Subject: Gear reducer for our sorting line diverters

Hello,

We run parcel sorting lines and repair them in our own workshops. Each diverter roller is turned by a 40 mm servo motor. We need an inline planetary gear reducer between motor and roller, about 1,500 a year for new lines and spares.

The ratio is 20:1. The unit should be rated at 30 N·m at the output for 1.6 N·m and 3,000 rpm at the input, so that one spare also suits the stronger motor we plan. Moves reverse constantly over two shifts, with full torque for up to a quarter of the running time. We want 10,000 running hours without regreasing, and no more than 20 arcmin of backlash.

It bolts to our frame by a 60 mm square flange: four M4 screws on a 52 mm square, and a 47 mm locating bore. Our hubs have a 16 mm bore with 1 mm chamfers, a standard 5 mm keyway and a length of 24 mm, and an M5 screw in the shaft's end holds them. The belt pulls 350 N across the middle of the hub, and up to 300 N pushes along the shaft towards the motor.

The motor has a plain 8 mm shaft, 25 mm long, a 30 mm spigot up to 3 mm high, and four M4 screws on a 46 mm circle. There is 72 mm between the frame's face and the motor's. The reducer may weigh 1.25 kg.

The halls are at 5 to 40 °C and full of cardboard dust. No grease may reach the parcels or the motor, and the case must stay below 70 °C. A fitter must be able to change the motor with ordinary keys, without opening the gears.

We are aiming at €190 per unit.

Regards,
Maintenance Engineering

---

## What 30 N·m does inside a 60 mm flange

The output turns at 150 rpm. The gears push 30 − 1.6 = 28.4 N·m into the case; the motor hung on it adds its own 1.6 N·m, so the front joint passes 30 N·m. Getting 30 N·m from 1.6 N·m at 20:1 needs 30 / 32 = 94% efficiency, so sliding bearings are suspect from the start. Full input power is about 500 W. At 6% loss that is 30 W of heat. The quarter of the time at full torque averages about 7.5 W; lighter running adds to it.

The tight limits are the 72 mm between faces, into which a 25 mm motor shaft must also reach, and the price.

## Two stages, and which comes first

| Option | Result |
|---|---|
| One stage, 20:1 | The ring must be 19 times the sun. In a 36 mm ring the sun is 1.9 mm across. Out. |
| 5:1, then 4:1 | An 18-tooth first sun has an 8.0 mm root circle, so an 8 mm motor shaft cannot pass under its teeth. They must move forward by 7.6 mm: 71.6 mm in all, which just fits but adds steel and cost. |
| **4:1, then 5:1** | A 24-tooth sun has an 11.0 mm root circle and leaves 1.4 mm of wall over an 8.2 mm bore. The body is 64 mm long. |

Both stages use one fixed ring of 72 teeth, module 0.5. The first has a 24-tooth sun and 24-tooth planets, the second an 18-tooth sun and 27-tooth planets. Sun plus ring divides by three in both, so three planets sit evenly. One ring means one broach and no joint between stages. The teeth are straight, which keeps the broach simple and puts no thrust on the carriers. Both choices serve the price.

The second sun carries 30 / 5 = 6 N·m, or 6 / (3 × 4.5 mm) = 444 N per mesh. Its planets are 12 mm wide; those of the first stage, at 83 N per mesh, are 5.9 mm.

## Planets that reverse all day

Each second-stage pin carries 30 / (3 × 11.25 mm) = 889 N, each first-stage pin 6 / (3 × 12 mm) = 167 N. Sintered bushes would be cheaper. In the first stage, though, a 4 mm pin sees 7 MPa at 0.47 m/s, about 3.3 MPa·m/s, where such bushes allow about 1.8. I use loose needles instead, 11 per planet in the first stage and 16 in the second. Planet bore and pin are their races.

Backlash comes from tooth thinning and needle clearance. Each tooth is thinned by 0.015 mm, so each mesh has 0.03 mm of play, and the needles have 0.01 mm. The second stage gives 0.04 / 11.25 rad = 12.2 arcmin. The first gives 0.04 / 12 rad, divided by five, 2.3 arcmin. The sum is 14.5 arcmin.

## Carriers that share the load

Each pin is pressed into a web in front and a plate behind. If the two hole patterns disagree, one planet takes more than its share. The plate is therefore screwed to its carrier and both are reamed in one stroke, within 0.02 mm. One screw stands 3° off the even pitch, so the plate goes back only one way.

The second plate passes up to half the torque, 15 N·m. Its three M2.5 screws hold about 3 × 1,800 N × 0.1 × 13 mm = 7 N·m by friction, so three 2.5 mm dowels carry it: 15 / (3 × 13.75 mm) = 364 N each, or 74 MPa of shear, where hardened steel bears over 700. The first plate passes 3 N·m; its M2 screws hold about 3 × 1,100 N × 0.1 × 13 mm = 4.3 N·m.

The second carrier is one piece with the output shaft. The first has no bearing: it centres itself on its planets and floats 0.4 mm between two thrust washers.

## Holding the belt pull in a short nose

A bearing on each side of the second carrier would be stiffest, but the rear one would sit in the middle of the ring, where the broached teeth leave it no plain seat. I put both bearings in the housing, 20 × 37 × 9 and 20 × 32 × 7, preloaded back to back. Their supports then lie about 18 mm apart, although their middles are only 9.6 mm apart. The belt's 350 N, 14.5 mm in front of the mounting face, loads them with about 640 and 290 N. A spacer 0.14 mm narrower than the housing's rib sets the preload. A shim and snap ring hold it.

The shaft is 16 mm and ends 23.5 mm beyond its hub seat, so a 24 mm hub is clamped by its end screw. The key takes 30 / 8 mm = 3,750 N on about 2 × 16 mm, or 117 MPa. Whether the hub's keyway stands that in constant reversal depends on its material, which the buyer must name.

## A case that stays tight when warm

Aluminium would be lighter. But a 37 mm aluminium seat warmed by 40 K grows 0.016 mm more than the bearing, and the fit has only 0.005 mm of press. The mass limit allows steel, so the housing is C45.

Four M2 screws join housing and ring. They hold about 4 × 1,550 N × 0.1 × 22 mm = 14 N·m by friction, about half of what is needed. Two spring pins on a 45 mm circle take the torque, 30 N·m / 45 mm = 667 N each, of which 630 N comes from the ring's teeth. Such a pin shears at about 2,200 N. Spigots do the centring.

## Changing the motor without opening the gears

Grub screws would mark the plain shaft and push it off centre. Instead the input sun has a slit tail that a collar closes on the plain shaft, with one M3 screw reached through a 4.4 mm hole in the motor plate. I estimate a grip of 6 N·m, still to be tested. A lip seal separates this space from the grease. O-rings close both ends of the ring, and the rear output bearing's seals close the front. The front output bearing is a 6904-2RS C3, sealed as well: with mere shields, dust could get in and its grease could get out towards the parcels.

## Materials and processes at 1,500 a year

| Pieces | Material | Process, and what it asks |
|---|---|---|
| Output housing, motor plate, input flange | C45 | turned, drilled, blackened; the first two also milled square, the housing's bearing seats ground |
| Ring gear | 42CrMo4 | turned, broached, teeth induction hardened; both registers wider than the tooth roots |
| Output shaft, first carrier | 42CrMo4 | turned, milled, reamed with their plates; shaft journals ground, the second sun's seat in the first carrier broached |
| Carrier plates | 42CrMo4 | laser-cut, ground, reamed |
| Suns, planets | 16MnCr5 | turned, hobbed, case-hardened, tumbled; planet bores and the input sun's bearing seat ground |
| Planet pins, seal sleeve | 100Cr6 | turned, hardened, ground |
| Planet washers; thrust washers | spring steel | stamped; laser-cut |
| Bearing spacer | C45 | turned, ground to width |
| Clamp collar | 42CrMo4 | turned, milled, slit last |

The flanks are tumbled, not ground, which saves a costly operation.

Bearings, needles, seals, snap ring, shim, key, spring pins, dowels and screws are stock parts. There are no cables or hoses.

## Assembly and repair

Each carrier is built with its pins, planets, needles and plate. The output stage enters the housing from behind; front bearing, shim and snap ring follow from the front. The ring is screwed on, then the first stage goes in with about 3 g of grease, then the motor plate with input sun and clamp, and last the key. Ball bearings, needles and seals are stock sizes, but a new pair of output bearings needs its spacer ground to suit. Each carrier plate is pressed onto its pins, so changing needles is no quick repair. A carrier and its plate are replaced as a pair.

## Check against the brief

| Target | Verdict |
|---|---|
| 20:1 | met: 4 × 5 |
| 30 N·m for 1.6 N·m at 3,000 rpm | to be tested, with the drag of all seals; needs 94% efficiency |
| 10,000 h without regreasing | to be tested; second-stage needles estimated at 23,000 h at full load |
| Backlash 20 arcmin | to be tested; 14.5 calculated, before run-out |
| 350 N across, 300 N along | to be tested, with the life run; the output bearings' life under pull, thrust and preload must be worked out first |
| Frame, hub and motor interfaces | met: 4.5 mm holes on 52 mm, 47 mm pilot; 16 mm shaft, 5 mm key, M5; 8 mm bore 25.5 mm deep from the motor's face, 30 mm recess, M4 on 46 mm |
| 72 mm between faces | met: 64 mm |
| 1.25 kg | met: under 1.1 kg |
| Case below 70 °C | to be tested at 40 °C around it, with the motor's heat |
| Dust and grease | to be tested; both output bearings are sealed |
| Motor change with ordinary keys | met: clamp screw, by a 2.5 mm hex key, and four M4 screws |
| €190 | not costed, and needs quotes before release; served by the single ring, straight teeth, unground flanks and stock bearings |

Weak spots, still open:

- The second sun's flanks have little reserve at 30 N·m, because tumbling does not remove hardening distortion. I claim no overload rating, so the drive must limit the motor's torque. The flank pressure must be worked out with measured distortion; if it is too high, the sun needs grinding.
- The key hole and drain hole are open, so dust can reach the clamp, though not the gears. The key hole needs a plug, which isn't in the model yet; the clamp's grip must be tested with dust.
- The spring pins leave 1.25 mm of wall outside them. Its fatigue strength, and the pins' own, has yet to be calculated.

design.py (build123d, millimetres) builds the pieces and their assembly, and ends with product, the parts list, where each made piece names the folder of its shop programs. Its other words: bodies: what moves as one, the first standing still; joins: how the copies of a body hold; joints: a tree, each at 0 in the pose drawn; flexible: thin and springy; couples: gears, screws, belts and cables; order: each copy with the way it comes from, and how far; show: about six seconds of the product at work; stands: false if it is held, hung or bolted down; mounted: what a wall, door or bench holds; planet: wheels on a carrier; part_of: the larger machine; carries: the load of its use; yearly: how many are made in a year; spec: the ratings, loads, sizes and flows of such a product; tolerances: datums, sizes and fits that matter, by piece. Part 1 of 2:

FILE: design.py
"""Inline planetary reducer, 60 mm square flange, two stages, 20:1, for a 40 mm servo motor.

Every piece is drawn about its own z axis, with the output toward +z and +y upward.
Stations (Z_...) are measured along that axis from the mounting face of the output flange.
"""
from math import acos, cos, pi, radians, sin, tan
from typing import NamedTuple

from build123d import *


# Outside
FLANGE, FLANGE_T, CORNER = 60, 7.5, 2.3
MOUNT_PITCH, MOUNT_HOLE = 52, 4.5  # ISO 273 clearance for M4
PILOT_D, PILOT_H, MOUTH_D = 47, 1.5, 38
BODY_D, SEAM = 50, 0.25
PLATE, PLATE_T = 50, 8.5
LENGTH, HOUSING_L = 64, 19
RING_L = LENGTH - HOUSING_L - PLATE_T
ACCESS_D, ACCESS_MOUTH, ACCESS_AT = 4.4, 5.2, 5.7  # key hole for the clamp, from the motor face
ACCESS_SLANT = 17  # under its central mouth the key hole leans into line with the clamp's tangential screw
SHAFT_D, SHAFT_L, SHAFT_FILLET = 15.99, 26, 0.8  # 16 h7
SHOULDER_H = 2.5  # a hub seats here, 1 mm clear of the pilot
KEY_W, KEY_L, KEY_AT = 5, 16, 14.5
KEYWAY_W, KEYWAY_DEPTH, KEY_EDGE = 4.98, 3, 0.25  # P9, the standard's tight seat for that key
END_CENTRE = 7.5  # 60 degree centre at the shaft's tapped end
SCREW_CIRCLE, SCREW_ANGLE = 44.5, 22.5
SCREW_ANGLES = [SCREW_ANGLE + 90 * k for k in range(4)]
LEAD, EDGE = 0.3, 0.2  # lead-in chamfers; countersinks of threads and pin holes


class Thread(NamedTuple):
    d: float
    pitch: float
    depth: float

    @property
    def drill(self):
        return round(self.d - self.pitch, 2)

    @property
    def drilled(self):
        return self.depth + 1.6 * self.pitch


class Screw(NamedTuple):
    d: float
    length: float
    head: float
    key: float
    hole: float
    seat: float


class Bearing(NamedTuple):
    bore: float
    outside: float
    width: float
    inner: float  # outside of the inner ring
    outer: float  # bore of the outer ring


class SnapRing(NamedTuple):
    bore: float
    outside: float
    thick: float
    gap: float


class Stage(NamedTuple):
    sun: int
    planet: int
    width: float
    pin: float
    neck: float  # the pin's two ends
    bore: float  # needle race in the planet
    needles: int
    needle_l: float
    washer: float
    web: float  # carrier in front of the planets
    plate: float  # carrier plate behind them
    middle: float  # room for the sun
    screw: Screw
    thread: Thread
    aside: float = 0  # angle of the screws from the posts' middles, where dowels stand beside them

    @property
    def orbit(self):
        return MODULE * (self.sun + self.planet) / 2

    @property
    def window(self):
        return self.width + 2 * WASHER_T + PLANET_PLAY

    @property
    def pin_stations(self):
        """From the pin's rear end: its rear shoulder, its front shoulder and its front end."""
        rear = self.plate - PIN_SUNK + PIN_PLAY
        front = rear + self.window - PIN_PLAY
        return rear, front, front + self.web - PIN_SUNK

    @property
    def stack(self):
        """Plate, window and web: the way of the reamer through a carrier with its plate screwed on."""
        return self.plate + self.window + self.web

    @property
    def screw_angles(self):
        clocked, *others = [a + self.aside for a in POST_ANGLES]
        return [clocked + PLATE_CLOCKING, *others]

    @property
    def pocket(self):
        return self.planet_tip + 2 * POCKET_ROOM

    @property
    def sun_tip(self):
        return MODULE * (self.sun + 2 + 2 * SHIFT)

    @property
    def planet_tip(self):
        return MODULE * (self.planet + 2 - 2 * SHIFT)

    @property
    def race(self):
        """The pin's middle, on which the needles run."""
        return self.pin - RACE_PLAY

    @property
    def ratio(self):
        return 1 + RING_TEETH / self.sun


# Screwed joints of the case
FRONT_SCREW, FRONT_SINK = Screw(d=2, length=20, head=3.8, key=1.5, hole=2.4, seat=4.3), 2.3
FRONT_THREAD = Thread(2, 0.4, 4.5)
REAR_SCREW, REAR_SINK = Screw(d=2.5, length=10, head=4.5, key=2, hole=2.9, seat=5), 3
REAR_THREAD = Thread(2.5, 0.45, 6)
END_THREAD = Thread(5, 0.8, 14)
DOWEL_D, DOWEL_L, DOWEL_WALL, DOWEL_SLOT = 2.5, 8, 0.5, 0.3  # ISO 8752 spring pins: they yield to the spigots, which alone centre the case
DOWEL_CIRCLE, DOWEL_DEPTH = 45, 4.5  # drilled H12; the two in front take the ring's torque, 630 N each
FRONT_DOWELS, REAR_DOWELS = [a + 45 for a in SCREW_ANGLES[::2]], [180]
FRONT_REGISTER_D, REAR_REGISTER_D, SPIGOT_PLAY = 37.5, 39, 0.02  # H7/g6 spigots
SPIGOT_L, SPIGOT_ROOM = 2.5, 0.15  # the front spigot is plain from end to end
CORD, FACE_ORING_D, FACE_GLAND_D, FACE_GLAND_W, FACE_GLAND_H = 1, 38, 37.7, 1.6, 0.78  # in the housing's rear face, 22% squeeze
ORING_D, GLAND_D, GLAND_W, GLAND_AT = 37, 37.4, 1.3, 1  # on the motor plate's spigot, 20% squeeze
PRESS, SPLINE_PRESS, BEARING_PRESS = 0.01, 0.02, 0.005  # on the diameter; inner rings sit on k5, the front outer ring in K6, the others slide in H7
RELIEF_W, RELIEF = 1.1, 0.4  # grinding undercuts
REAM_STOCK, OVERRUN, DRILL_POINT = 0.2, 0.5, 140  # a drill goes ahead of each reamer

# Gearing: 25 degree spur teeth, one ring for both stages, 4 x 5 = 20
MODULE, PRESSURE_ANGLE, THINNING, PLANETS = 0.5, 25, 0.015, 3
SHIFT = 0.25  # profile shift in modules: outward on the suns, inward on planets and ring
RING_TEETH, RING_TIP_D = 72, 35  # tips shortened to clear the planets' fillets
TEETH_PAST = 0.3  # the ring's teeth end just behind the first stage
FIRST = Stage(sun=24, planet=24, width=5.9, pin=4, neck=3, bore=7, needles=11, needle_l=5.8, washer=9.5, web=2, plate=1.8, middle=18.4,
              screw=Screw(d=2, length=6, head=4.5, key=1.3, hole=2.2, seat=4.8), thread=Thread(2, 0.4, 5))
SECOND = Stage(sun=18, planet=27, width=12, pin=6.3, neck=5, bore=9.3, needles=16, needle_l=11.8, washer=11.5, web=3, plate=2.1, middle=14.5,
               screw=Screw(d=2.5, length=8, head=5.6, key=1.5, hole=2.7, seat=5.9), thread=Thread(2.5, 0.45, 6.8), aside=8)
CARRIER_D, POST_CIRCLE, POCKET_ROOM = 34, 26, 0.5
PLANET_ANGLES = [90 + 360 / PLANETS * k for k in range(PLANETS)]
POST_ANGLES = [a + 180 / PLANETS for a in PLANET_ANGLES]
PIN_POSITION = 0.02  # zone of each pin hole, so that the three planets share the load
PLATE_CLOCKING = 3  # one screw of each carrier plate stands off by this angle, so that the plate goes back only as it was reamed
POST_DOWEL_D, POST_DOWEL_L, POST_DOWEL_ROOM = 2.5, 8, 0.35  # ISO 8734 dowels pass the second plate's share of the torque to the posts
POST_DOWEL_CIRCLE, POST_DOWEL_ASIDE, POST_DOWEL_PRESS = 27.5, 14, 0.02  # their holes are reamed under size through plate and post
POST_DOWEL_ANGLES = [a - POST_DOWEL_ASIDE for a in POST_ANGLES]
WASHER_T, WASHER_PLAY, PLANET_PLAY = 0.3, 0.15, 0.15
PIN_PLAY, PIN_SUNK = 0.1, 0.15  # a pin's shoulders are shut in between web and plate, and its ends lie under their faces
THRUST_T, THRUST_GAP = 0.3, 0.5  # the first carrier floats 0.4 between two washers
THRUST_PLAY, THRUST_ROOM = 0.4, 0.6  # each is centred by the ring's bore, and clears the hub that passes through it
NEEDLE_D, RACE_PLAY = 1.5, 0.01  # DIN 5402 needles, a full complement; the running clearance comes off the pin
HUB_D, HUB_H, SPLINE_D, SPLINE_BORE = 14, 2.2, 9.6, 8.5  # the second sun's seat in the first carrier
SUN_ROOM, RECESS_D, RECESS = 0.4, 11, 1.2  # the suns' ends stay clear of the webs at full float
SUN_CAP_D, SUN_FLOOR, SUN_PAST = 10, 0.7, 0.2  # the first sun's closed end, and its teeth behind the planets' window

# Output bearings: a pair of C3 clearance, preloaded back to back. Their balls then bear at about 17 degrees, which sets the supports 18 mm apart.
FRONT_BEARING, BEARING_SUNK = Bearing(20, 37, 9, 26, 32), 0.3  # 6904-2RS; its contact seals keep the dust out
REAR_BEARING = Bearing(20, 32, 7, 23.8, 28.6)  # 6804-2RS; its contact seals keep the grease in
PRELOAD = 0.07  # each inner ring is drawn in by its end play and 0.02 more, about 250 N
RIB_T, RIB_D, CARRIER_ROOM_D = 1.6, 29.5, 35
ABUT_D, ABUT_H, SPACER_BORE = 23, 0.4, 20.1  # shaft shoulder and spacer between the inner rings
SHAFT_RING, SHAFT_GROOVE_W = SnapRing(19.4, 22.9, 1.2, 2), 1.3  # SW 20
SHIM_D, SHIM_T = 26, 0.2  # picked to fill the gap under the snap ring while the press holds the inner rings on the spacer

# Input, for a 40 mm servo: 8 x 25 shaft, pilot of 30 and up to 3 high, M4 on a 46 circle
MOTOR_SHAFT_D, MOTOR_SHAFT_L, MOTOR_PILOT_D, MOTOR_CIRCLE = 8, 25, 30, 46
MOTOR_BORE_D, MOTOR_ROOM = MOTOR_SHAFT_D + 0.02, 0.5  # F7 bore, and room beyond the shaft's end
MOTOR_FIT_L, MOTOR_RELIEF_D, MOTOR_RAMP = 13, 8.2, 0.5  # the bore is relieved under the hardened teeth
MOTOR_RECESS_D, MOTOR_RECESS_CORNER = MOTOR_PILOT_D + 0.05, 1  # a little loose, so that the shaft centres the motor
MOTOR_THREAD, MOTOR_ANGLES = Thread(4, 0.7, 6), [45 + 90 * k for k in range(4)]
INPUT_BEARING, BEARING_PLAY = Bearing(10, 19, 5, 12.9, 16.4), 0.05  # 6800-2RS, shut in between the motor plate's lip and the input flange
LIP_D, LIP_T, BOSS_D, BOSS_ROOM = 17, 0.6, 24, 0.15  # the boss round the bearing centres the input flange
INPUT_FLANGE_D, INPUT_FLANGE_T, NOSE_D = 38.5, 3.3, 18
FLANGE_SCREW, FLANGE_THREAD, FLANGE_CIRCLE = FIRST.screw, Thread(2, 0.4, 3.5), 32
SEAL_BORE, SEAL_D, SEAL_W, SEAL_STOP_D, SEAL_STOP_T = 12, 16, 3, 14.5, 0.35  # lip seal
FINGERS, SLIT_W, SLIT_L, COLLET_D = 4, 0.8, 6.2, 9.98  # the fingers close on the motor shaft; their slits end behind the bearing

# Motor clamp: a slit collar with one tangential screw; at 2.1 N m on the screw it holds about 6 N m
COLLAR_D, COLLAR_W, COLLAR_BACK, COLLAR_ROOM, COLLAR_NOSE_D, COLLAR_SLIT = 24, 5.5, 3.5, 0.3, 12.5, 1
COLLAR_BORE, COLLAR_GRIP, COLLAR_RELIEF_D = 10, 4, 10.4  # it bears on the fingers' free ends only
CLAMP_SCREW, CLAMP_SEAT = Screw(d=3, length=12, head=5.5, key=2.5, hole=3.2, seat=5.8), 7  # the seat is measured from the slit
CLAMP_THREAD = Thread(3, 0.5, 5.9)
STOP_PIN_D, STOP_PIN_L, STOP_PIN_WALL = 2, 8, 0.4  # ISO 8752 spring pin in a drilled hole of the collar
STOP_PIN_IN, STOP_HOLE = 0.7, 2.2  # it stands in a hole of one finger and keeps the slack collar in place
DRAIN_D, DRAIN_ANGLE = 2.5, 270  # drains the clamp's room; the stop pin is pressed in through it

# Stations
Z_RING_FRONT = -HOUSING_L
Z_RING_REAR = Z_RING_FRONT - RING_L
Z_MOTOR = -LENGTH
Z_RIB = -BEARING_SUNK - FRONT_BEARING.width
Z_REAR_BEARING = Z_RIB - RIB_T - REAR_BEARING.width
Z_ABUT = Z_REAR_BEARING + PRELOAD
Z_SHIM = -BEARING_SUNK - PRELOAD
Z_WEB_2 = Z_ABUT - ABUT_H - SECOND.web
Z_PLATE_2 = Z_WEB_2 - SECOND.window - SECOND.plate
Z_WEB_1 = Z_PLATE_2 - THRUST_GAP - FIRST.web
Z_PLATE_1 = Z_WEB_1 - FIRST.window - FIRST.plate
Z_TEETH_END = Z_WEB_1 - FIRST.window - TEETH_PAST
Z_INPUT_FLANGE = Z_PLATE_1 - THRUST_GAP - INPUT_FLANGE_T
Z_COLLAR = Z_MOTOR + COLLAR_BACK
Z_LIP = Z_COLLAR + COLLAR_W + COLLAR_ROOM
Z_INPUT_BEARING = Z_LIP + LIP_T
Z_SLEEVE = Z_INPUT_BEARING + INPUT_BEARING.width
Z_BEARING_STOP = Z_SLEEVE + BEARING_PLAY
Z_SEAL = Z_BEARING_STOP + SEAL_STOP_T
Z_SUN_1 = Z_WEB_1 - FIRST.window - SUN_PAST
Z_SUN_2 = Z_WEB_1 + RECESS

# Sizes that follow from these
FRONT_SPIGOT_D, REAR_SPIGOT_D = FRONT_REGISTER_D - SPIGOT_PLAY, REAR_REGISTER_D - SPIGOT_PLAY
TEETH_FROM, TEETH_TO = Z_TEETH_END - Z_RING_REAR, RING_L - SPIGOT_L - SPIGOT_ROOM
PLATE_STATIONS = [z - Z_MOTOR for z in (Z_LIP, Z_INPUT_BEARING, Z_INPUT_FLANGE, Z_BEARING_STOP - BOSS_ROOM)]
FLANGE_STATIONS = [z - Z_INPUT_FLANGE for z in (Z_BEARING_STOP, Z_SEAL, Z_SEAL + SEAL_W)]
SHANK_L = Z_SUN_1 - Z_COLLAR
MOTOR_BORE_L = MOTOR_SHAFT_L - COLLAR_BACK + MOTOR_ROOM
SUN_1_W = Z_WEB_1 - SUN_ROOM - Z_SUN_1
SPLINE_L = FIRST.web + HUB_H - RECESS
SUN_2_L = Z_WEB_2 - SUN_ROOM - Z_SUN_2
SLEEVE_L = Z_SUN_1 - Z_SLEEVE
SPACER_T = RIB_T - 2 * PRELOAD
COLLAR_L = Z_INPUT_BEARING - Z_COLLAR
CLAMP_AT = COLLAR_W / 2
CLAMP_OFFSET = PLATE / 2 * sin(radians(ACCESS_SLANT))
STOP_ANGLE = DRAIN_ANGLE - ACCESS_SLANT
SLIT_ANGLES = [DRAIN_ANGLE + 360 / FINGERS * (k + 0.5) for k in range(FINGERS)]
SHAFT_GROOVE_AT = Z_SHIM + SHIM_T + SHAFT_RING.thick - SHAFT_GROOVE_W
JOURNAL_D = FRONT_BEARING.bore + BEARING_PRESS
FRONT_SEAT_D = FRONT_BEARING.outside - BEARING_PRESS
SHANK_D = INPUT_BEARING.bore + BEARING_PRESS
SLEEVE_BORE = INPUT_BEARING.bore - PRESS
POST_DOWEL_HOLE = POST_DOWEL_D - POST_DOWEL_PRESS
POST_DOWEL_REAMED = PIN_SUNK + POST_DOWEL_L + POST_DOWEL_ROOM  # from the plate's outer face
FRONT_THRUST = HUB_D + THRUST_ROOM, RING_TIP_D - THRUST_PLAY
REAR_THRUST = NOSE_D + THRUST_ROOM, REAR_REGISTER_D - THRUST_PLAY


def polar(radius, angle):
    return radius * cos(radians(angle)), radius * sin(radians(angle))


def section(*corners):
    """Half section of a turned piece, from corners (diameter, z) or (diameter, z, chamfer)."""
    with BuildSketch(Plane.XZ) as sketch:
        Polygon(*[(d / 2, z) for d, z, *_ in corners], align=None)
        for d, z, *cut in corners:
            if cut:
                chamfer(sketch.vertices().sort_by_distance((d / 2, z))[0], cut[0])
    return sketch.sketch


def square(side, z):
    """A square flange with its corners cut."""
    with BuildSketch(Plane.XY.offset(z)) as sketch:
        Rectangle(side, side)
        chamfer(sketch.vertices(), CORNER)
    return sketch.sketch


def point_h(d):
    return d / 2 / tan(radians(DRILL_POINT / 2))


def tapped_hole(thread):
    """A blind tapped hole with its countersink and drill point, mouth at z = 0."""
    with BuildPart() as hole:
        revolve(section((0, 0), (thread.d + EDGE, 0), (thread.d, -EDGE / 2), (thread.d, -thread.depth), (thread.drill, -thread.depth),
                        (thread.drill, -thread.drilled), (0, -thread.drilled - point_h(thread.drill))), Axis.Z)
    return hole.part


def dowel_hole():
    """A drilled blind hole for a spring pin, with its lead-in, mouth at z = 0."""
    with BuildPart() as hole:
        revolve(section((0, 0), (DOWEL_D + 2 * LEAD, 0), (DOWEL_D, -LEAD), (DOWEL_D, -DOWEL_DEPTH), (0, -DOWEL_DEPTH - point_h(DOWEL_D))), Axis.Z)
    return hole.part


def post_dowel_hole():
    """A post's part of the blind hole that is drilled and reamed through the plate, mouth at z = 0."""
    drill, reamed = POST_DOWEL_D - REAM_STOCK, POST_DOWEL_REAMED - SECOND.plate
    with BuildPart() as hole:
        revolve(section((0, 0), (POST_DOWEL_HOLE, 0), (POST_DOWEL_HOLE, -reamed), (drill, -reamed), (drill, -reamed - OVERRUN),
                        (0, -reamed - OVERRUN - point_h(drill))), Axis.Z)
    return hole.part


def on_face(z, radius, angles, rear=False):
    """Places on a circle in the face at z; on a rear face they look toward -z."""
    return [Pos(*polar(radius, a), z) * Rot(180 * rear, 0, 0) for a in angles]


def on_rim(z, radius, angles):
    """Places on a circle at z that look outward."""
    return [Rot(0, 0, a) * Pos(radius, 0, z) * Rot(0, 90, 0) for a in angles]


def half_tooth(teeth, radius, thickness):
    """Half the angle, in degrees, that an involute tooth of that pitch thickness spans at a radius."""
    pitch, alpha = MODULE * teeth / 2, radians(PRESSURE_ANGLE)
    roll = acos(min(pitch * cos(alpha) / radius, 1))
    return (thickness / 2 / pitch + tan(alpha) - alpha - tan(roll) + roll) * 180 / pi


def tooth_thickness(shift):
    return MODULE * (pi / 2 + 2 * shift * tan(radians(PRESSURE_ANGLE)))


def space_flank(teeth, shift, mouth_d, inside=False):
    """One flank of a tooth space as (radius, angle from its middle), from the mouth to the root fillet; and the root radius."""
    way, datum = 1 if inside else -1, MODULE * (teeth / 2 + shift)
    radii = [mouth_d / 2 + (datum + way * MODULE - mouth_d / 2) * k / 7 for k in range(8)]
    half = [half_tooth(teeth, r, tooth_thickness(shift) + way * THINNING) for r in radii]
    return [(r, a if inside else 180 / teeth - a) for r, a in zip(radii, half)], datum + way * 1.25 * MODULE


def tooth_spaces(teeth, shift, mouth_d, z, inside=False):
    """The spaces of an outer gear with a tooth on +x, or of an inner gear with a space on +x."""
    flank, root = space_flank(teeth, shift, mouth_d + (-0.1 if inside else 0.1), inside)
    with BuildSketch() as space:
        with BuildLine():
            left = Spline([polar(r, a) for r, a in flank])
            right = Spline([polar(r, -a) for r, a in flank])
            ThreePointArc(left @ 1, (root, 0), right @ 1)
            ThreePointArc(left @ 0, (flank[0][0], 0), right @ 0)
        make_face()
    with BuildSketch(Plane.XY.offset(z)) as sketch:
        with PolarLocations(0, teeth, 0 if inside else 180 / teeth):
            add(space.sketch)
    return sketch.sketch


def windows(stage, z):
    """Room for the planets and the sun; three posts remain between them."""
    with BuildSketch(Plane.XY.offset(z)) as sketch:
        with PolarLocations(stage.orbit + CARRIER_D / 4, PLANETS, PLANET_ANGLES[0]):
            SlotCenterToCenter(CARRIER_D / 2, stage.pocket)
        Circle(stage.middle / 2)
    return sketch.sketch


def make_output_housing():
    front, rear, end = FRONT_SEAT_D, REAR_BEARING.outside, -HOUSING_L - SPIGOT_L
    rib_rear = Z_RIB - RIB_T
    with BuildPart() as housing:
        extrude(square(FLANGE, 0), -FLANGE_T)
        revolve(section((0, PILOT_H), (PILOT_D, PILOT_H, LEAD), (PILOT_D, 0), (BODY_D, 0), (BODY_D, -HOUSING_L, SEAM), (FRONT_SPIGOT_D, -HOUSING_L),
                        (FRONT_SPIGOT_D, end, LEAD), (0, end)), Axis.Z)
        with BuildSketch(Plane.XY.offset(-HOUSING_L)):  # O-ring gland
            Circle(FACE_GLAND_D / 2 + FACE_GLAND_W)
            Circle(FACE_GLAND_D / 2, mode=Mode.SUBTRACT)
        extrude(amount=FACE_GLAND_H, mode=Mode.SUBTRACT)
        # Bearing seats on both sides of a rib
        revolve(section((0, PILOT_H), (MOUTH_D, PILOT_H), (MOUTH_D, -BEARING_SUNK), (front, -BEARING_SUNK, LEAD),
                        (front, Z_RIB + RELIEF_W), (front + RELIEF, Z_RIB + RELIEF_W), (front + RELIEF, Z_RIB), (RIB_D, Z_RIB),
                        (RIB_D, rib_rear), (rear + RELIEF, rib_rear), (rear + RELIEF, rib_rear - RELIEF_W), (rear, rib_rear - RELIEF_W),
                        (rear, Z_REAR_BEARING, LEAD), (CARRIER_ROOM_D, Z_REAR_BEARING), (CARRIER_ROOM_D, end), (0, end)), Axis.Z, mode=Mode.SUBTRACT)
        with GridLocations(MOUNT_PITCH, MOUNT_PITCH, 2, 2):
            Hole(MOUNT_HOLE / 2)
        with Locations(on_face(PILOT_H, SCREW_CIRCLE / 2, SCREW_ANGLES)):
            CounterBoreHole(FRONT_SCREW.hole / 2, FRONT_SCREW.seat / 2, PILOT_H + FRONT_SINK)
        with Locations(on_face(-HOUSING_L, DOWEL_CIRCLE / 2, FRONT_DOWELS, rear=True)):
            add(dowel_hole(), mode=Mode.SUBTRACT)
    return housing.part


def make_ring_gear():
    with BuildPart() as ring:
        revolve(section((REAR_REGISTER_D, 0, LEAD), (BODY_D, 0, SEAM), (BODY_D, RING_L, SEAM), (FRONT_REGISTER_D, RING_L, LEAD), (FRONT_REGISTER_D, TEETH_TO),
                        (RING_TIP_D, TEETH_TO, LEAD), (RING_TIP_D, TEETH_FROM, LEAD), (REAR_REGISTER_D, TEETH_FROM)), Axis.Z)
        extrude(tooth_spaces(RING_TEETH, -SHIFT, RING_TIP_D, 0, inside=True), RING_L, dir=(0, 0, 1), mode=Mode.SUBTRACT)
        with Locations(on_face(RING_L, SCREW_CIRCLE / 2, SCREW_ANGLES)):
            add(tapped_hole(FRONT_THREAD), mode=Mode.SUBTRACT)
        with Locations(on_face(0, SCREW_CIRCLE / 2, SCREW_ANGLES, rear=True)):
            add(tapped_hole(REAR_THREAD), mode=Mode.SUBTRACT)
        with Locations(on_face(RING_L, DOWEL_CIRCLE / 2, FRONT_DOWELS) + on_face(0, DOWEL_CIRCLE / 2, REAR_DOWELS, rear=True)):
            add(dowel_hole(), mode=Mode.SUBTRACT)
    return ring.part


def make_input_flange():
    """Screwed to the motor plate: it shuts the input bearing in, carries the lip seal and backs the rear thrust washer."""
    stop, seal, nose = FLANGE_STATIONS
    with BuildPart() as flange:
        revolve(section((BOSS_D, 0, LEAD), (INPUT_FLANGE_D, 0), (INPUT_FLANGE_D, INPUT_FLANGE_T, LEAD), (NOSE_D, INPUT_FLANGE_T), (NOSE_D, nose, LEAD),
                        (SEAL_D, nose, LEAD), (SEAL_D, seal), (SEAL_STOP_D, seal), (SEAL_STOP_D, stop), (BOSS_D, stop)), Axis.Z)
        with Locations(on_face(INPUT_FLANGE_T, FLANGE_CIRCLE / 2, POST_ANGLES)):
            CounterSinkHole(FLANGE_SCREW.hole / 2, FLANGE_SCREW.seat / 2, counter_sink_angle=90)
    return flange.part


def make_motor_plate():
    """Its spigot centres it in the ring, and it carries the input bearing."""
    (lip, seat, spigot, top), gland, boss = PLATE_STATIONS, PLATE_T + GLAND_AT, BOSS_D - SPIGOT_PLAY
    with BuildPart() as plate:
        extrude(square(PLATE, 0), PLATE_T)
        # Spigot with its O-ring gland, the motor's recess and the bearing seat
        revolve(section((0, PLATE_T), (REAR_SPIGOT_D, PLATE_T), (REAR_SPIGOT_D, gland), (GLAND_D, gland), (GLAND_D, gland + GLAND_W), (REAR_SPIGOT_D, gland + GLAND_W),
                        (REAR_SPIGOT_D, spigot, LEAD), (boss, spigot), (boss, top, LEAD), (0, top)), Axis.Z)
        revolve(section((0, 0), (MOTOR_RECESS_D + 2 * LEAD, 0), (MOTOR_RECESS_D, LEAD), (MOTOR_RECESS_D, lip, MOTOR_RECESS_CORNER), (LIP_D, lip), (LIP_D, seat),
                        (INPUT_BEARING.outside, seat), (INPUT_BEARING.outside, top - LEAD), (INPUT_BEARING.outside + 2 * LEAD, top), (0, top)), Axis.Z, mode=Mode.SUBTRACT)
        with Locations(on_rim(ACCESS_AT, PLATE / 2, [90])):
            Cone(0, ACCESS_MOUTH / 2, ACCESS_MOUTH / 2, align=(Align.CENTER, Align.CENTER, Align.MAX), mode=Mode.SUBTRACT)
        with Locations(Pos(0, PLATE / 2, ACCESS_AT) * Rot(0, 0, ACCESS_SLANT) * Rot(-90, 0, 0)):
            Hole(ACCESS_D / 2, PLATE / 3)
        with Locations(on_rim(COLLAR_BACK + CLAMP_AT, PLATE / 2, [DRAIN_ANGLE])):
            Hole(DRAIN_D / 2, PLATE / 3)
        with Locations(on_face(0, SCREW_CIRCLE / 2, SCREW_ANGLES, rear=True)):
            CounterBoreHole(REAR_SCREW.hole / 2, REAR_SCREW.seat / 2, REAR_SINK)
        with Locations(on_face(0, MOTOR_CIRCLE / 2, MOTOR_ANGLES, rear=True)):
            add(tapped_hole(MOTOR_THREAD), mode=Mode.SUBTRACT)
        with Locations(on_face(spigot, FLANGE_CIRCLE / 2, POST_ANGLES)):
            add(tapped_hole(FLANGE_THREAD), mode=Mode.SUBTRACT)
        with Locations(on_face(PLATE_T, DOWEL_CIRCLE / 2, REAR_DOWELS)):
            add(dowel_hole(), mode=Mode.SUBTRACT)
    return plate.part


def make_output_shaft():
    web, end, groove = Z_WEB_2 + SECOND.web, Z_WEB_2 - SECOND.window, SHAFT_GROOVE_AT
    with BuildPart() as shaft:
        revolve(section((0, SHAFT_L), (SHAFT_D, SHAFT_L, LEAD), (SHAFT_D, SHOULDER_H), (JOURNAL_D, SHOULDER_H, LEAD),
                        (JOURNAL_D, groove + SHAFT_GROOVE_W), (SHAFT_RING.bore, groove + SHAFT_GROOVE_W), (SHAFT_RING.bore, groove), (JOURNAL_D, groove),
                        (JOURNAL_D, Z_ABUT + RELIEF_W), (JOURNAL_D - RELIEF, Z_ABUT + RELIEF_W), (JOURNAL_D - RELIEF, Z_ABUT),
                        (ABUT_D, Z_ABUT), (ABUT_D, web), (CARRIER_D, web, LEAD), (CARRIER_D, end, LEAD), (0, end)), Axis.Z)
        fillet(shaft.edges().filter_by_position(Axis.Z, SHOULDER_H, SHOULDER_H).filter_by(GeomType.CIRCLE).sort_by(SortBy.RADIUS)[0], SHAFT_FILLET)
        with BuildSketch(Plane((0, SHAFT_D / 2, KEY_AT), x_dir=(0, 0, 1), z_dir=(0, 1, 0))):
            SlotCenterToCenter(KEY_L, KEYWAY_W)
        extrude(amount=-KEYWAY_DEPTH, mode=Mode.SUBTRACT)
        with Locations((0, 0, SHAFT_L)):
            add(tapped_hole(END_THREAD), mode=Mode.SUBTRACT)
            CounterSinkHole(END_THREAD.d / 2, END_CENTRE / 2, END_THREAD.d, 60)
        # The second carrier is one piece with the shaft
        extrude(windows(SECOND, end), SECOND.window, mode=Mode.SUBTRACT)
        with Locations(on_face(Z_WEB_2, SECOND.orbit, PLANET_ANGLES, rear=True)):
            CounterSinkHole(SECOND.neck / 2, SECOND.neck / 2 + EDGE, SECOND.web, 90)
            Hole((SECOND.neck - REAM_STOCK) / 2, SECOND.web + OVERRUN)
        with Locations(on_face(end, POST_CIRCLE / 2, SECOND.screw_angles, rear=True)):
            add(tapped_hole(SECOND.thread), mode=Mode.SUBTRACT)
        with Locations(on_face(end, POST_DOWEL_CIRCLE / 2, POST_DOWEL_ANGLES, rear=True)):
            add(post_dowel_hole(), mode=Mode.SUBTRACT)
    return shaft.part


def make_first_carrier():
    top = FIRST.web + HUB_H
    with BuildPart() as carrier:
        revolve(section((0, -FIRST.window), (CARRIER_D, -FIRST.window, LEAD), (CARRIER_D, FIRST.web, LEAD), (HUB_D, FIRST.web), (HUB_D, top, LEAD),
                        (SPLINE_BORE, top, LEAD), (SPLINE_BORE, RECESS), (RECESS_D, RECESS), (RECESS_D, 0), (0, 0)), Axis.Z)
        extrude(windows(FIRST, -FIRST.window), FIRST.window, mode=Mode.SUBTRACT)
        extrude(spline_hole(), top, mode=Mode.SUBTRACT)
        with Locations(on_face(0, FIRST.orbit, PLANET_ANGLES, rear=True)):
            CounterSinkHole(FIRST.neck / 2, FIRST.neck / 2 + EDGE, FIRST.web, 90)
        with Locations(on_face(-FIRST.window, POST_CIRCLE / 2, FIRST.screw_angles, rear=True)):
            add(tapped_hole(FIRST.thread), mode=Mode.SUBTRACT)
    return carrier.part


def spline_outline():
    """The broached seat of the second sun: its own teeth, cut short, gripped on their tips."""
    teeth, inner, outer = SECOND.sun, SPLINE_BORE / 2 + 0.05, (SPLINE_D - SPLINE_PRESS) / 2
    flank = [(r, half_tooth(teeth, r, tooth_thickness(SHIFT) - THINNING)) for r in (inner, (inner + outer) / 2, outer)]
    tooth = [(r, -a) for r, a in flank] + flank[::-1]
    return [polar(r, PLANET_ANGLES[0] + 360 / teeth * k + a) for k in range(teeth) for r, a in tooth]


def spline_hole():
    with BuildSketch() as sketch:
        Polygon(*spline_outline(), align=None)
    return sketch.sketch


def carrier_plate(stage):
    """Reamed in line with its own carrier, then pressed onto the far ends of the planet pins and screwed to the posts."""
    with BuildPart() as plate:
        with BuildSketch():
            Circle(CARRIER_D / 2)
            Circle(stage.middle / 2, mode=Mode.SUBTRACT)
        extrude(amount=stage.plate)
        with Locations(on_face(stage.plate, stage.orbit, PLANET_ANGLES)):
            CounterSinkHole(stage.neck / 2, stage.neck / 2 + EDGE, counter_sink_angle=90)
        with Locations(on_face(0, POST_CIRCLE / 2, stage.screw_angles, rear=True)):
            CounterSinkHole(stage.screw.hole / 2, stage.screw.seat / 2, counter_sink_angle=90)
    return plate.part


def make_first_carrier_plate():
    return carrier_plate(FIRST)


def make_second_carrier_plate():
    with BuildPart() as plate:
        add(carrier_plate(SECOND))
        with Locations(on_face(0, POST_DOWEL_CIRCLE / 2, POST_DOWEL_ANGLES, rear=True)):
            CounterSinkHole(POST_DOWEL_HOLE / 2, POST_DOWEL_D / 2 + EDGE, counter_sink_angle=90)
    return plate.part


def planet_pin(stage):
    """The middle is the needles' inner race; the ends are pressed into web and plate."""
    (rear, front, top), neck = stage.pin_stations, stage.neck + PRESS
    with BuildPart() as rod:
        revolve(section((0, 0), (neck, 0, LEAD), (neck, rear), (stage.race, rear), (stage.race, front), (neck, front), (neck, top, LEAD), (0, top)), Axis.Z)
    return rod.part


def make_first_planet_pin():
    return planet_pin(FIRST)


def make_second_planet_pin():
    return planet_pin(SECOND)


def planet(stage):
    """The bore is the needles' outer race. Planets are sorted by tooth thickness into sets of three."""
    tip = stage.planet_tip
    with BuildPart() as gear:
        revolve(section((stage.bore, 0, LEAD), (tip, 0, LEAD), (tip, stage.width, LEAD), (stage.bore, stage.width, LEAD)), Axis.Z)
        extrude(tooth_spaces(stage.planet, -SHIFT, tip, 0), stage.width, dir=(0, 0, 1), mode=Mode.SUBTRACT)
    return gear.part


def make_first_planet():
    return planet(FIRST)


def make_second_planet():
    return planet(SECOND)


def make_input_sun():
    """First sun and input hub in one: the motor shaft reaches in under the teeth."""
    tip, teeth_end, top = FIRST.sun_tip, SHANK_L + SUN_1_W, MOTOR_BORE_L + SUN_FLOOR
    with BuildPart() as sun:
        revolve(section((MOTOR_BORE_D, 0, LEAD), (COLLET_D, 0, LEAD), (COLLET_D, COLLAR_L), (SHANK_D, COLLAR_L), (SHANK_D, SHANK_L), (tip, SHANK_L),
                        (tip, teeth_end, LEAD), (SUN_CAP_D, teeth_end), (SUN_CAP_D, top, LEAD), (0, top), (0, MOTOR_BORE_L), (MOTOR_RELIEF_D, MOTOR_BORE_L),
                        (MOTOR_RELIEF_D, MOTOR_FIT_L + MOTOR_RAMP), (MOTOR_BORE_D, MOTOR_FIT_L)), Axis.Z)
        with Locations(Rot(0, 0, 180 / FIRST.sun)):
            add(extrude(tooth_spaces(FIRST.sun, SHIFT, tip, SHANK_L), SUN_1_W, dir=(0, 0, 1), mode=Mode.PRIVATE), mode=Mode.SUBTRACT)
        with BuildSketch(*on_rim(0, tip / 2, SLIT_ANGLES)):
            SlotOverall(2 * SLIT_L, SLIT_W)
        extrude(amount=-tip / 4, mode=Mode.SUBTRACT)
        with Locations(on_rim(CLAMP_AT, COLLET_D / 2, [DRAIN_ANGLE])):
            Hole(STOP_HOLE / 2, COLLET_D / 4)
    return sun.part


def make_second_sun():
    tip = SECOND.sun_tip
    with BuildPart() as sun:
        revolve(section((0, 0), (SPLINE_D, 0, LEAD), (SPLINE_D, SPLINE_L), (tip, SPLINE_L), (tip, SUN_2_L, LEAD), (0, SUN_2_L)), Axis.Z)
        extrude(tooth_spaces(SECOND.sun, SHIFT, tip, 0), SUN_2_L, dir=(0, 0, 1), mode=Mode.SUBTRACT)
    return sun.part


def washer(bore, outside, thick):
    with BuildPart() as disc:
        with BuildSketch():
            Circle(outside / 2)
            Circle(bore / 2, mode=Mode.SUBTRACT)
        extrude(amount=thick)
    return disc.part


def make_first_planet_washer():
    return washer(FIRST.pin + WASHER_PLAY, FIRST.washer, WASHER_T)


def make_second_planet_washer():
    return washer(SECOND.pin + WASHER_PLAY, SECOND.washer, WASHER_T)


def make_front_thrust_washer():  # lies on the second carrier, centred by the ring's tooth tips
    return washer(*FRONT_THRUST, THRUST_T)


def make_rear_thrust_washer():  # lies on the input flange, centred by the ring's rear register
    return washer(*REAR_THRUST, THRUST_T)


def make_bearing_spacer():  # ground narrower than the rib to suit each pair of bearings, which sets their preload
    return washer(SPACER_BORE, ABUT_D, SPACER_T)


def make_seal_sleeve():
    with BuildPart() as sleeve:
        revolve(section((SLEEVE_BORE, 0, LEAD), (SEAL_BORE, 0, LEAD), (SEAL_BORE, SLEEVE_L), (SLEEVE_BORE, SLEEVE_L, LEAD)), Axis.Z)
    return sleeve.part


def make_clamp_collar():
    """Slit on +x; its screw lies along y, and draws it shut on the sun's fingers."""
    with BuildPart() as collar:
        revolve(section((COLLAR_BORE, 0, LEAD), (COLLAR_D, 0, LEAD), (COLLAR_D, COLLAR_W, LEAD), (COLLAR_NOSE_D, COLLAR_W), (COLLAR_NOSE_D, COLLAR_L),
                        (COLLAR_RELIEF_D, COLLAR_L, LEAD), (COLLAR_RELIEF_D, COLLAR_GRIP + LEAD), (COLLAR_BORE, COLLAR_GRIP)), Axis.Z)
        with Locations(Pos(CLAMP_OFFSET, 0, CLAMP_AT) * Rot(-90, 0, 0)):
            add(tapped_hole(CLAMP_THREAD), mode=Mode.SUBTRACT)
            Cylinder(CLAMP_SCREW.hole / 2, CLAMP_SEAT, align=(Align.CENTER, Align.CENTER, Align.MIN), mode=Mode.SUBTRACT)
        with BuildSketch():
            Rectangle(COLLAR_D, COLLAR_SLIT, align=(Align.MIN, Align.CENTER))
            with Locations((CLAMP_OFFSET - CLAMP_SCREW.seat / 2, CLAMP_SEAT)):
                Rectangle(COLLAR_D / 2, COLLAR_D / 2, align=Align.MIN)
        extrude(amount=COLLAR_L, mode=Mode.SUBTRACT)
        with Locations(on_rim(CLAMP_AT, COLLAR_D / 2, [STOP_ANGLE])):
            CounterSinkHole(STOP_PIN_D / 2, STOP_PIN_D / 2 + LEAD, COLLAR_D / 2, 90)
    return collar.part


# Bought parts
def inner_ring(b):
    with BuildPart() as ring:
        revolve(section((b.bore, 0, LEAD), (b.inner, 0), (b.inner, b.width), (b.bore, b.width, LEAD)), Axis.Z)
    return ring.part


def outer_ring(b):
    """With a beaded shield or seal sunk in each face."""
    lip, bead = b.inner + 0.2, (b.inner + b.outer) / 2
    face = [(b.outer, 0), (b.outer, 0.5), (bead + 1.2, 0.5), (bead + 0.6, 0.2), (bead - 0.6, 0.2), (bead - 1.2, 0.5), (lip, 0.5)]
    with BuildPart() as ring:
        revolve(section(*face[::-1], (b.outside, 0, LEAD), (b.outside, b.width, LEAD), *[(d, b.width - z) for d, z in face]), Axis.Z)
    return ring.part


def snap_ring(size):
    with BuildPart() as ring:
        with BuildSketch():
            Circle(size.outside / 2)
            Circle(size.bore / 2, mode=Mode.SUBTRACT)
            Rectangle(size.outside, size.gap, align=(Align.MIN, Align.CENTER), mode=Mode.SUBTRACT)
        extrude(amount=size.thick)
    return ring.part


def roller(d, length):  # a needle or a solid pin
    with BuildPart() as rod:
        revolve(section((0, 0), (d, 0, d / 10), (d, length, d / 10), (0, length)), Axis.Z)
    return rod.part


def make_shim():
    return washer(SPACER_BORE, SHIM_D, SHIM_T)


def spring_pin(d, length, wall):  # slotted, as fitted
    bore = d - 2 * wall
    with BuildPart() as tube:
        revolve(section((bore, 0), (d, 0, LEAD), (d, length, LEAD), (bore, length)), Axis.Z)
        Box(d, DOWEL_SLOT, length, align=(Align.MIN, Align.CENTER, Align.MIN), mode=Mode.SUBTRACT)
    return tube.part


def socket(key, z):
    with BuildSketch(Plane.XY.offset(z)) as sketch:
        RegularPolygon(key / 2, 6, major_radius=False, rotation=30)
    return sketch.sketch


def cap_screw(s):
    with BuildPart() as screw:
        revolve(section((0, -s.length), (s.d, -s.length, 0.12 * s.d), (s.d, 0), (s.head, 0), (s.head, s.d, s.d / 10), (0, s.d)), Axis.Z)
        extrude(socket(s.key, s.d), -0.55 * s.d, mode=Mode.SUBTRACT)
    return screw.part


def sunk_screw(s):
    with BuildPart() as screw:
        revolve(section((0, -s.length), (s.d, -s.length, s.d / 10), (s.d, (s.d - s.head) / 2), (s.head, 0), (0, 0)), Axis.Z)
        extrude(socket(s.key, 0), -0.44 * s.d, mode=Mode.SUBTRACT)
    return screw.part


def make_key():
    with BuildPart() as key:
        Box(KEY_W, KEY_W, KEY_L, align=(Align.CENTER, Align.MIN, Align.CENTER))
        chamfer(key.edges().filter_by(Axis.Z), KEY_EDGE)
    return key.part


def o_ring(bore):
    with BuildPart() as ring:
        Torus((bore + CORD) / 2, CORD / 2)
    return ring.part


def make_lip_seal():  # its open side faces the grease
    with BuildPart() as seal:
        revolve(section((SEAL_BORE + 0.6, 0), (SEAL_D, 0), (SEAL_D, SEAL_W, LEAD), (SEAL_D - 1.6, SEAL_W), (SEAL_D - 1.6, 0.9), (SEAL_BORE + 1.4, 0.9),
                        (SEAL_BORE + 1, SEAL_W - 0.4), (SEAL_BORE + 0.4, SEAL_W - 0.4), (SEAL_BORE - 0.2, SEAL_W - 0.9), (SEAL_BORE + 0.6, 0.9)), Axis.Z)
    return seal.part


# The axis lies along +x, half a flange above the floor.
AXIS = Plane((0, 0, FLANGE / 2), x_dir=(0, 1, 0), z_dir=(1, 0, 0)).location


def at(z, turn=0):
    return AXIS * Pos(0, 0, z) * Rot(0, 0, turn)


def around(z, radius, angles, rear=False):
    return [AXIS * place for place in on_face(z, radius, angles, rear)]


def on_pins(stage, z):
    """Places on the planets' axes, each with +x pointing outward."""
    return [at(z, a) * Pos(stage.orbit, 0, 0) for a in PLANET_ANGLES]


def in_races(stage, z):
    """Places of the needles round each pin, midway in the planets that stand on z."""
    return [pin * place for pin in on_pins(stage, z + (stage.width - stage.needle_l) / 2)
            for place in on_face(0, (stage.race + stage.bore) / 4, [360 / stage.needles * k for k in range(stage.needles)])]

Z_PLANET_1 = Z_WEB_1 - (FIRST.window + FIRST.width) / 2
Z_PLANET_2 = Z_WEB_2 - (SECOND.window + SECOND.width) / 2

if __name__ == "__main__":
    planet_1, planet_2 = make_first_planet(), make_second_planet()
    washer_1, washer_2 = make_first_planet_washer(), make_second_planet_washer()
    needle_1, needle_2 = roller(NEEDLE_D, FIRST.needle_l), roller(NEEDLE_D, SECOND.needle_l)
    pin_1, pin_2, dowel = make_first_planet_pin(), make_second_planet_pin(), spring_pin(DOWEL_D, DOWEL_L, DOWEL_WALL)
    post_dowel = roller(POST_DOWEL_D, POST_DOWEL_L)
    screw_1, screw_2, flange_screw = sunk_screw(FIRST.screw), sunk_screw(SECOND.screw), sunk_screw(FLANGE_SCREW)
    front_screw, rear_screw = cap_screw(FRONT_SCREW), cap_screw(REAR_SCREW)
    assembly = Compound(children=[
        at(0) * make_output_housing(),  # Output housing-1
        at(Z_RING_REAR) * make_ring_gear(),  # Ring gear-1
        at(Z_INPUT_FLANGE) * make_input_flange(),  # Input flange-1
        at(Z_MOTOR) * make_motor_plate(),  # Motor plate-1
        *[place * front_screw for place in around(-FRONT_SINK, SCREW_CIRCLE / 2, SCREW_ANGLES)],  # Front screw
        *[place * rear_screw for place in around(Z_MOTOR + REAR_SINK, SCREW_CIRCLE / 2, SCREW_ANGLES, rear=True)],  # Rear screw
        *[place * flange_screw for place in around(Z_INPUT_FLANGE + INPUT_FLANGE_T - (FLANGE_SCREW.seat - FLANGE_SCREW.head) / 2, FLANGE_CIRCLE / 2, POST_ANGLES)],  # Flange screw
        *[place * dowel for place in around(Z_RING_FRONT - DOWEL_L / 2, DOWEL_CIRCLE / 2, FRONT_DOWELS)],  # Dowel
        *[place * dowel for place in around(Z_RING_REAR - DOWEL_L / 2, DOWEL_CIRCLE / 2, REAR_DOWELS)],  # Dowel
        at(Z_RING_FRONT + FACE_GLAND_H / 2) * o_ring(FACE_ORING_D),  # Face O-ring-1
        at(Z_RING_REAR + GLAND_AT + GLAND_W / 2) * o_ring(ORING_D),  # O-ring-1
        at(0) * make_output_shaft(),  # Output shaft-1
        at(KEY_AT) * Pos(0, SHAFT_D / 2 - KEYWAY_DEPTH, 0) * make_key(),  # Key-1
        at(Z_SHIM) * make_shim(),  # Shim-1
        at(Z_SHIM + SHIM_T, -30) * snap_ring(SHAFT_RING),  # Shaft snap ring-1
        at(Z_RIB - PRELOAD) * inner_ring(FRONT_BEARING),  # Front bearing inner-1
        at(Z_RIB) * outer_ring(FRONT_BEARING),  # Front bearing outer-1
        at(Z_ABUT + REAR_BEARING.width) * make_bearing_spacer(),  # Bearing spacer-1
        at(Z_ABUT) * inner_ring(REAR_BEARING),  # Rear bearing inner-1
        at(Z_REAR_BEARING) * outer_ring(REAR_BEARING),  # Rear bearing outer-1
        *[place * pin_2 for place in on_pins(SECOND, Z_PLATE_2 + PIN_SUNK)],  # Second planet pin
        *[place * needle_2 for place in in_races(SECOND, Z_PLANET_2)],  # Second needle
        *[place * planet_2 for place in on_pins(SECOND, Z_PLANET_2)],  # Second planet
        *[place * washer_2 for z in (Z_WEB_2 - WASHER_T, Z_WEB_2 - SECOND.window) for place in on_pins(SECOND, z)],  # Second planet washer
        at(Z_PLATE_2) * make_second_carrier_plate(),  # Second carrier plate-1
        *[place * screw_2 for place in around(Z_PLATE_2 + (SECOND.screw.seat - SECOND.screw.head) / 2, POST_CIRCLE / 2, SECOND.screw_angles, rear=True)],  # Second carrier screw
        *[place * post_dowel for place in around(Z_PLATE_2 + PIN_SUNK, POST_DOWEL_CIRCLE / 2, POST_DOWEL_ANGLES)],  # Carrier dowel
        at(Z_PLATE_2 - THRUST_T) * make_front_thrust_washer(),  # Front thrust washer-1
        at(Z_PLATE_1 - THRUST_GAP) * make_rear_thrust_washer(),  # Rear thrust washer-1
        at(Z_SUN_2, PLANET_ANGLES[0]) * make_second_sun(),  # Second sun-1
        at(Z_WEB_1) * make_first_carrier(),  # First carrier-1
        *[place * pin_1 for place in on_pins(FIRST, Z_PLATE_1 + PIN_SUNK)],  # First planet pin
        *[place * needle_1 for place in in_races(FIRST, Z_PLANET_1)],  # First needle
        *[place * planet_1 for place in on_pins(FIRST, Z_PLANET_1)],  # First planet
        *[place * washer_1 for z in (Z_WEB_1 - WASHER_T, Z_WEB_1 - FIRST.window) for place in on_pins(FIRST, z)],  # First planet washer
        at(Z_PLATE_1) * make_first_carrier_plate(),  # First carrier plate-1
        *[place * screw_1 for place in around(Z_PLATE_1 + (FIRST.screw.seat - FIRST.screw.head) / 2, POST_CIRCLE / 2, FIRST.screw_angles, rear=True)],  # First carrier screw
        at(Z_COLLAR) * make_input_sun(),  # Input sun-1
        at(Z_SLEEVE) * make_seal_sleeve(),  # Seal sleeve-1
        at(Z_SEAL) * make_lip_seal(),  # Lip seal-1
        at(Z_INPUT_BEARING) * inner_ring(INPUT_BEARING),  # Input bearing inner-1
        at(Z_INPUT_BEARING) * outer_ring(INPUT_BEARING),  # Input bearing outer-1
        at(Z_COLLAR, ACCESS_SLANT) * make_clamp_collar(),  # Clamp collar-1
        at(Z_COLLAR + CLAMP_AT, ACCESS_SLANT) * Pos(CLAMP_OFFSET, CLAMP_SEAT, 0) * Rot(-90, 0, 0) * cap_screw(CLAMP_SCREW),  # Clamp screw-1
        at(Z_COLLAR + CLAMP_AT, DRAIN_ANGLE) * Pos(COLLET_D / 2 - STOP_PIN_IN, 0, 0) * Rot(0, 90, 0) * spring_pin(STOP_PIN_D, STOP_PIN_L, STOP_PIN_WALL),  # Stop pin-1
    ])


def copies(name, last, first=1):
    return [f"{name}-{k}" for k in range(first, last + 1)]


def made(name, material, finish):
    return {name: {"folder": name.lower().replace(" ", "_"), "material": material, "finish": finish}}


def hinge(name, on, moves, place):
    return {"name": name, "type": "hinge", "on": on, "moves": moves, "at": list(place.position), "axis": FRONT}


def pin_holes(stage, z):
    """The tolerances of the pin holes in a web that begins at z."""
    return {"features": [{"at": [*polar(stage.orbit, a), z + stage.web / 2], "d": stage.neck, "size": "H7", "position": PIN_POSITION} for a in PLANET_ANGLES]}


def needle_sets(stage):
    """The needles of a stage, in sets whose members are no neighbours."""
    each = len(NEEDLES[stage]) // PLANETS
    return [[name for k, name in enumerate(NEEDLES[stage]) if k % each % 3 == part] for part in range(3)] if each % 2 else [NEEDLES[stage][::2], NEEDLES[stage][1::2]]


def planet_steps(stage, *dowels):
    """Pins, washers, planets, needles and its own plate go onto a carrier from the open side; the needles are pushed in from a loading sleeve, in grease."""
    return [{"put": names, "from": REAR, "travel": 20} for names in (
        copies(f"{stage} planet pin", 3), copies(f"{stage} planet washer", 3), copies(f"{stage} planet", 3), *needle_sets(stage),
        copies(f"{stage} planet washer", 6, 4), [f"{stage} carrier plate-1"], *dowels, copies(f"{stage} carrier screw", 3))]


NEEDLES = {"First": copies("First needle", PLANETS * FIRST.needles), "Second": copies("Second needle", PLANETS * SECOND.needles)}
FRONT, REAR, UP, DOWN = [1, 0, 0], [-1, 0, 0], [0, 0, 1], [0, 0, -1]
GEAR_STEEL, TOUGH_STEEL, BALL_STEEL = "case-hardening steel 16MnCr5", "alloy steel 42CrMo4", "bearing steel 100Cr6"
RATIO, RATED_NM, INPUT_NM, RADIAL_N, AXIAL_N = FIRST.ratio * SECOND.ratio, 30, 1.6, 350, 300

product = {
    "name": "Inline planetary reducer, 60 mm flange, 20:1",
    "yearly": 1500,
    "pieces": {
        **made("Output housing", "steel C45", "blackened steel"),  # its mounting face and seats are masked and stay bright
        **made("Ring gear", TOUGH_STEEL, "blackened steel"),
        **made("Input flange", "steel C45", "blackened steel"),
        **made("Motor plate", "steel C45", "blackened steel"),
        **made("Output shaft", TOUGH_STEEL, "polished steel"),
        **made("First carrier", TOUGH_STEEL, "steel"),
        **made("First carrier plate", TOUGH_STEEL, "steel"),
        **made("Second carrier plate", TOUGH_STEEL, "steel"),
        **made("Input sun", GEAR_STEEL, "steel"),
        **made("Second sun", GEAR_STEEL, "steel"),
        **made("First planet", GEAR_STEEL, "steel"),
        **made("Second planet", GEAR_STEEL, "steel"),
        **made("First planet washer", "spring steel", "steel"),
        **made("Second planet washer", "spring steel", "steel"),
        **made("First planet pin", BALL_STEEL, "steel"),
        **made("Second planet pin", BALL_STEEL, "steel"),
        **made("Front thrust washer", "spring steel", "steel"),
        **made("Rear thrust washer", "spring steel", "steel"),
        **made("Bearing spacer", "steel C45", "steel"),
        **made("Seal sleeve", BALL_STEEL, "steel"),
        **made("Clamp collar", TOUGH_STEEL, "blackened steel"),
        "Front bearing inner": {"bought": "sealed ball bearing 6904-2RS C3 20x37x9", "material": BALL_STEEL, "finish": "polished steel", "grams": 12},
        "Front bearing outer": {"bought": "sealed ball bearing 6904-2RS C3 20x37x9", "material": BALL_STEEL, "finish": "polished steel", "grams": 26},
        "Rear bearing inner": {"bought": "sealed ball bearing 6804-2RS C3 20x32x7", "material": BALL_STEEL, "finish": "steel", "grams": 6},
        "Rear bearing outer": {"bought": "sealed ball bearing 6804-2RS C3 20x32x7", "material": BALL_STEEL, "finish": "steel", "grams": 12},
        "Input bearing inner": {"bought": "sealed ball bearing 6800-2RS C3 10x19x5", "material": BALL_STEEL, "finish": "steel", "grams": 1.8},
        "Input bearing outer": {"bought": "sealed ball bearing 6800-2RS C3 10x19x5", "material": BALL_STEEL, "finish": "steel", "grams": 3.7},
        "First needle": {"bought": "needle roller DIN 5402 NRB 1.5x5.8 G2", "material": BALL_STEEL, "finish": "steel", "grams": 0.08},
        "Second needle": {"bought": "needle roller DIN 5402 NRB 1.5x11.8 G2", "material": BALL_STEEL, "finish": "steel", "grams": 0.16},
        "Shaft snap ring": {"bought": "snap ring for shafts SW 20", "material": "spring steel", "finish": "blackened steel", "grams": 1.1, "flexible": True},
        "Shim": {"bought": "precision shim ring 20x26x0.2", "material": "spring steel", "finish": "polished steel", "grams": 0.3},
        "Lip seal": {"bought": "radial shaft seal G 12x16x3", "material": "rubber NBR", "finish": "black rubber", "grams": 0.6},
        "O-ring": {"bought": "ORING 37x1", "material": "rubber NBR"},
        "Face O-ring": {"bought": "ORING 38x1", "material": "rubber NBR"},
        "Key": {"bought": "parallel key DIN 6885 B 5x5x16", "material": "steel C45", "finish": "polished steel", "grams": 3.1},
        "Dowel": {"bought": "slotted spring pin ISO 8752 2.5x8", "material": "spring steel", "finish": "blackened steel", "grams": 0.2},
        "Stop pin": {"bought": "slotted spring pin ISO 8752 2x8", "material": "spring steel", "finish": "blackened steel", "grams": 0.12},
        "Carrier dowel": {"bought": "hardened dowel pin ISO 8734 2.5x8", "material": BALL_STEEL, "finish": "steel", "grams": 0.3},
        # Cap screws are 12.9 and sunk screws 10.9; all but the clamp screw are set with thread locker
        "Front screw": {"bought": "ISO4762 M2x20", "finish": "steel"},
        "Rear screw": {"bought": "ISO4762 M2.5x10"},
        "First carrier screw": {"bought": "ISO10642 M2x6"},
        "Second carrier screw": {"bought": "ISO10642 M2.5x8"},
        "Flange screw": {"bought": "ISO10642 M2x6"},
        "Clamp screw": {"bought": "ISO4762 M3x12"},
    },
    # Each plate is screwed to its carrier and the pin and dowel holes are reamed through both in one stroke; the two stay a pair
    "tolerances": {
        "together": [["Output shaft", "Second carrier plate"], ["First carrier", "First carrier plate"]],
        "Output shaft": pin_holes(SECOND, Z_WEB_2),
        "First carrier": pin_holes(FIRST, 0),
    },
    # Needles and washers turn freely between their neighbours; each is listed with the body that carries it
    "bodies": {
        "case": ["Output housing-1", "Ring gear-1", "Input flange-1", "Motor plate-1"],
        "input": ["Input sun-1", "Seal sleeve-1", "Input bearing inner-1", "Clamp collar-1", "Clamp screw-1", "Stop pin-1"],
        "first carrier": ["First carrier-1", "Second sun-1", "First carrier plate-1", *copies("First planet pin", 3), *NEEDLES["First"],
                          *copies("First planet washer", 6), *copies("First carrier screw", 3), "Front thrust washer-1"],
        "output": ["Output shaft-1", "Key-1", "Shaft snap ring-1", "Shim-1", "Front bearing inner-1", "Rear bearing inner-1", "Bearing spacer-1", "Second carrier plate-1",
                   *copies("Second planet pin", 3), *NEEDLES["Second"], *copies("Second planet washer", 6), *copies("Second carrier screw", 3), *copies("Carrier dowel", 3)],
        **{f"{stage.lower()} planet {k}": [f"{stage} planet-{k}"] for stage in ("First", "Second") for k in (1, 2, 3)},
    },
    # Spring pins and the lip seal are drawn at nominal size: their oversize is their maker's
    "joins": [
        *[[name, "Output shaft-1", "press"] for name in ("Front bearing inner-1", "Rear bearing inner-1", "Key-1", *copies("Second planet pin", 3))],
        *[[name, "First carrier-1", "press"] for name in ("Second sun-1", *copies("First planet pin", 3))],
        *[[name, f"{stage} carrier plate-1", "press"] for stage in ("First", "Second") for name in copies(f"{stage} planet pin", 3)],
        *[[name, piece, "press"] for name in copies("Carrier dowel", 3) for piece in ("Output shaft-1", "Second carrier plate-1")],
        *[[name, "Input sun-1", "press"] for name in ("Seal sleeve-1", "Input bearing inner-1")],
        *[[name, piece, "press"] for name in copies("Dowel", 2) for piece in ("Output housing-1", "Ring gear-1")],
        *[["Dowel-3", piece, "press"] for piece in ("Motor plate-1", "Ring gear-1")],
        ["Front bearing outer-1", "Output housing-1", "press"],
        ["Lip seal-1", "Input flange-1", "press"],
        ["Stop pin-1", "Clamp collar-1", "press"],
        ["Clamp collar-1", "Input sun-1", "clamp"],
    ],
    "joints": [
        hinge("input", "case", "input", at(Z_INPUT_BEARING + INPUT_BEARING.width / 2)),
        hinge("first carrier", "case", "first carrier", at(Z_WEB_1)),  # it has no bearing, and floats on its meshes
        hinge("output", "case", "output", at(Z_RIB)),
        *[hinge(f"first planet {k}", "first carrier", f"first planet {k}", place) for k, place in enumerate(on_pins(FIRST, Z_PLANET_1 + FIRST.width / 2), 1)],
        *[hinge(f"second planet {k}", "output", f"second planet {k}", place) for k, place in enumerate(on_pins(SECOND, Z_PLANET_2 + SECOND.width / 2), 1)],
    ],
    "couples": [
        {"follows": "first carrier", "drive": "input", "ratio": 1 / FIRST.ratio, "between": ["First planet-1", "Input sun-1"], "planet": True},
        {"follows": "output", "drive": "first carrier", "ratio": 1 / SECOND.ratio, "between": ["Second planet-1", "Second sun-1"], "planet": True},
        *[{"follows": f"first planet {k}", "drive": "first carrier", "ratio": -RING_TEETH / FIRST.planet, "between": [f"First planet-{k}", "Ring gear-1"], "planet": True} for k in (1, 2, 3)],
        *[{"follows": f"second planet {k}", "drive": "output", "ratio": -RING_TEETH / SECOND.planet, "between": [f"Second planet-{k}", "Ring gear-1"], "planet": True} for k in (1, 2, 3)],
    ],
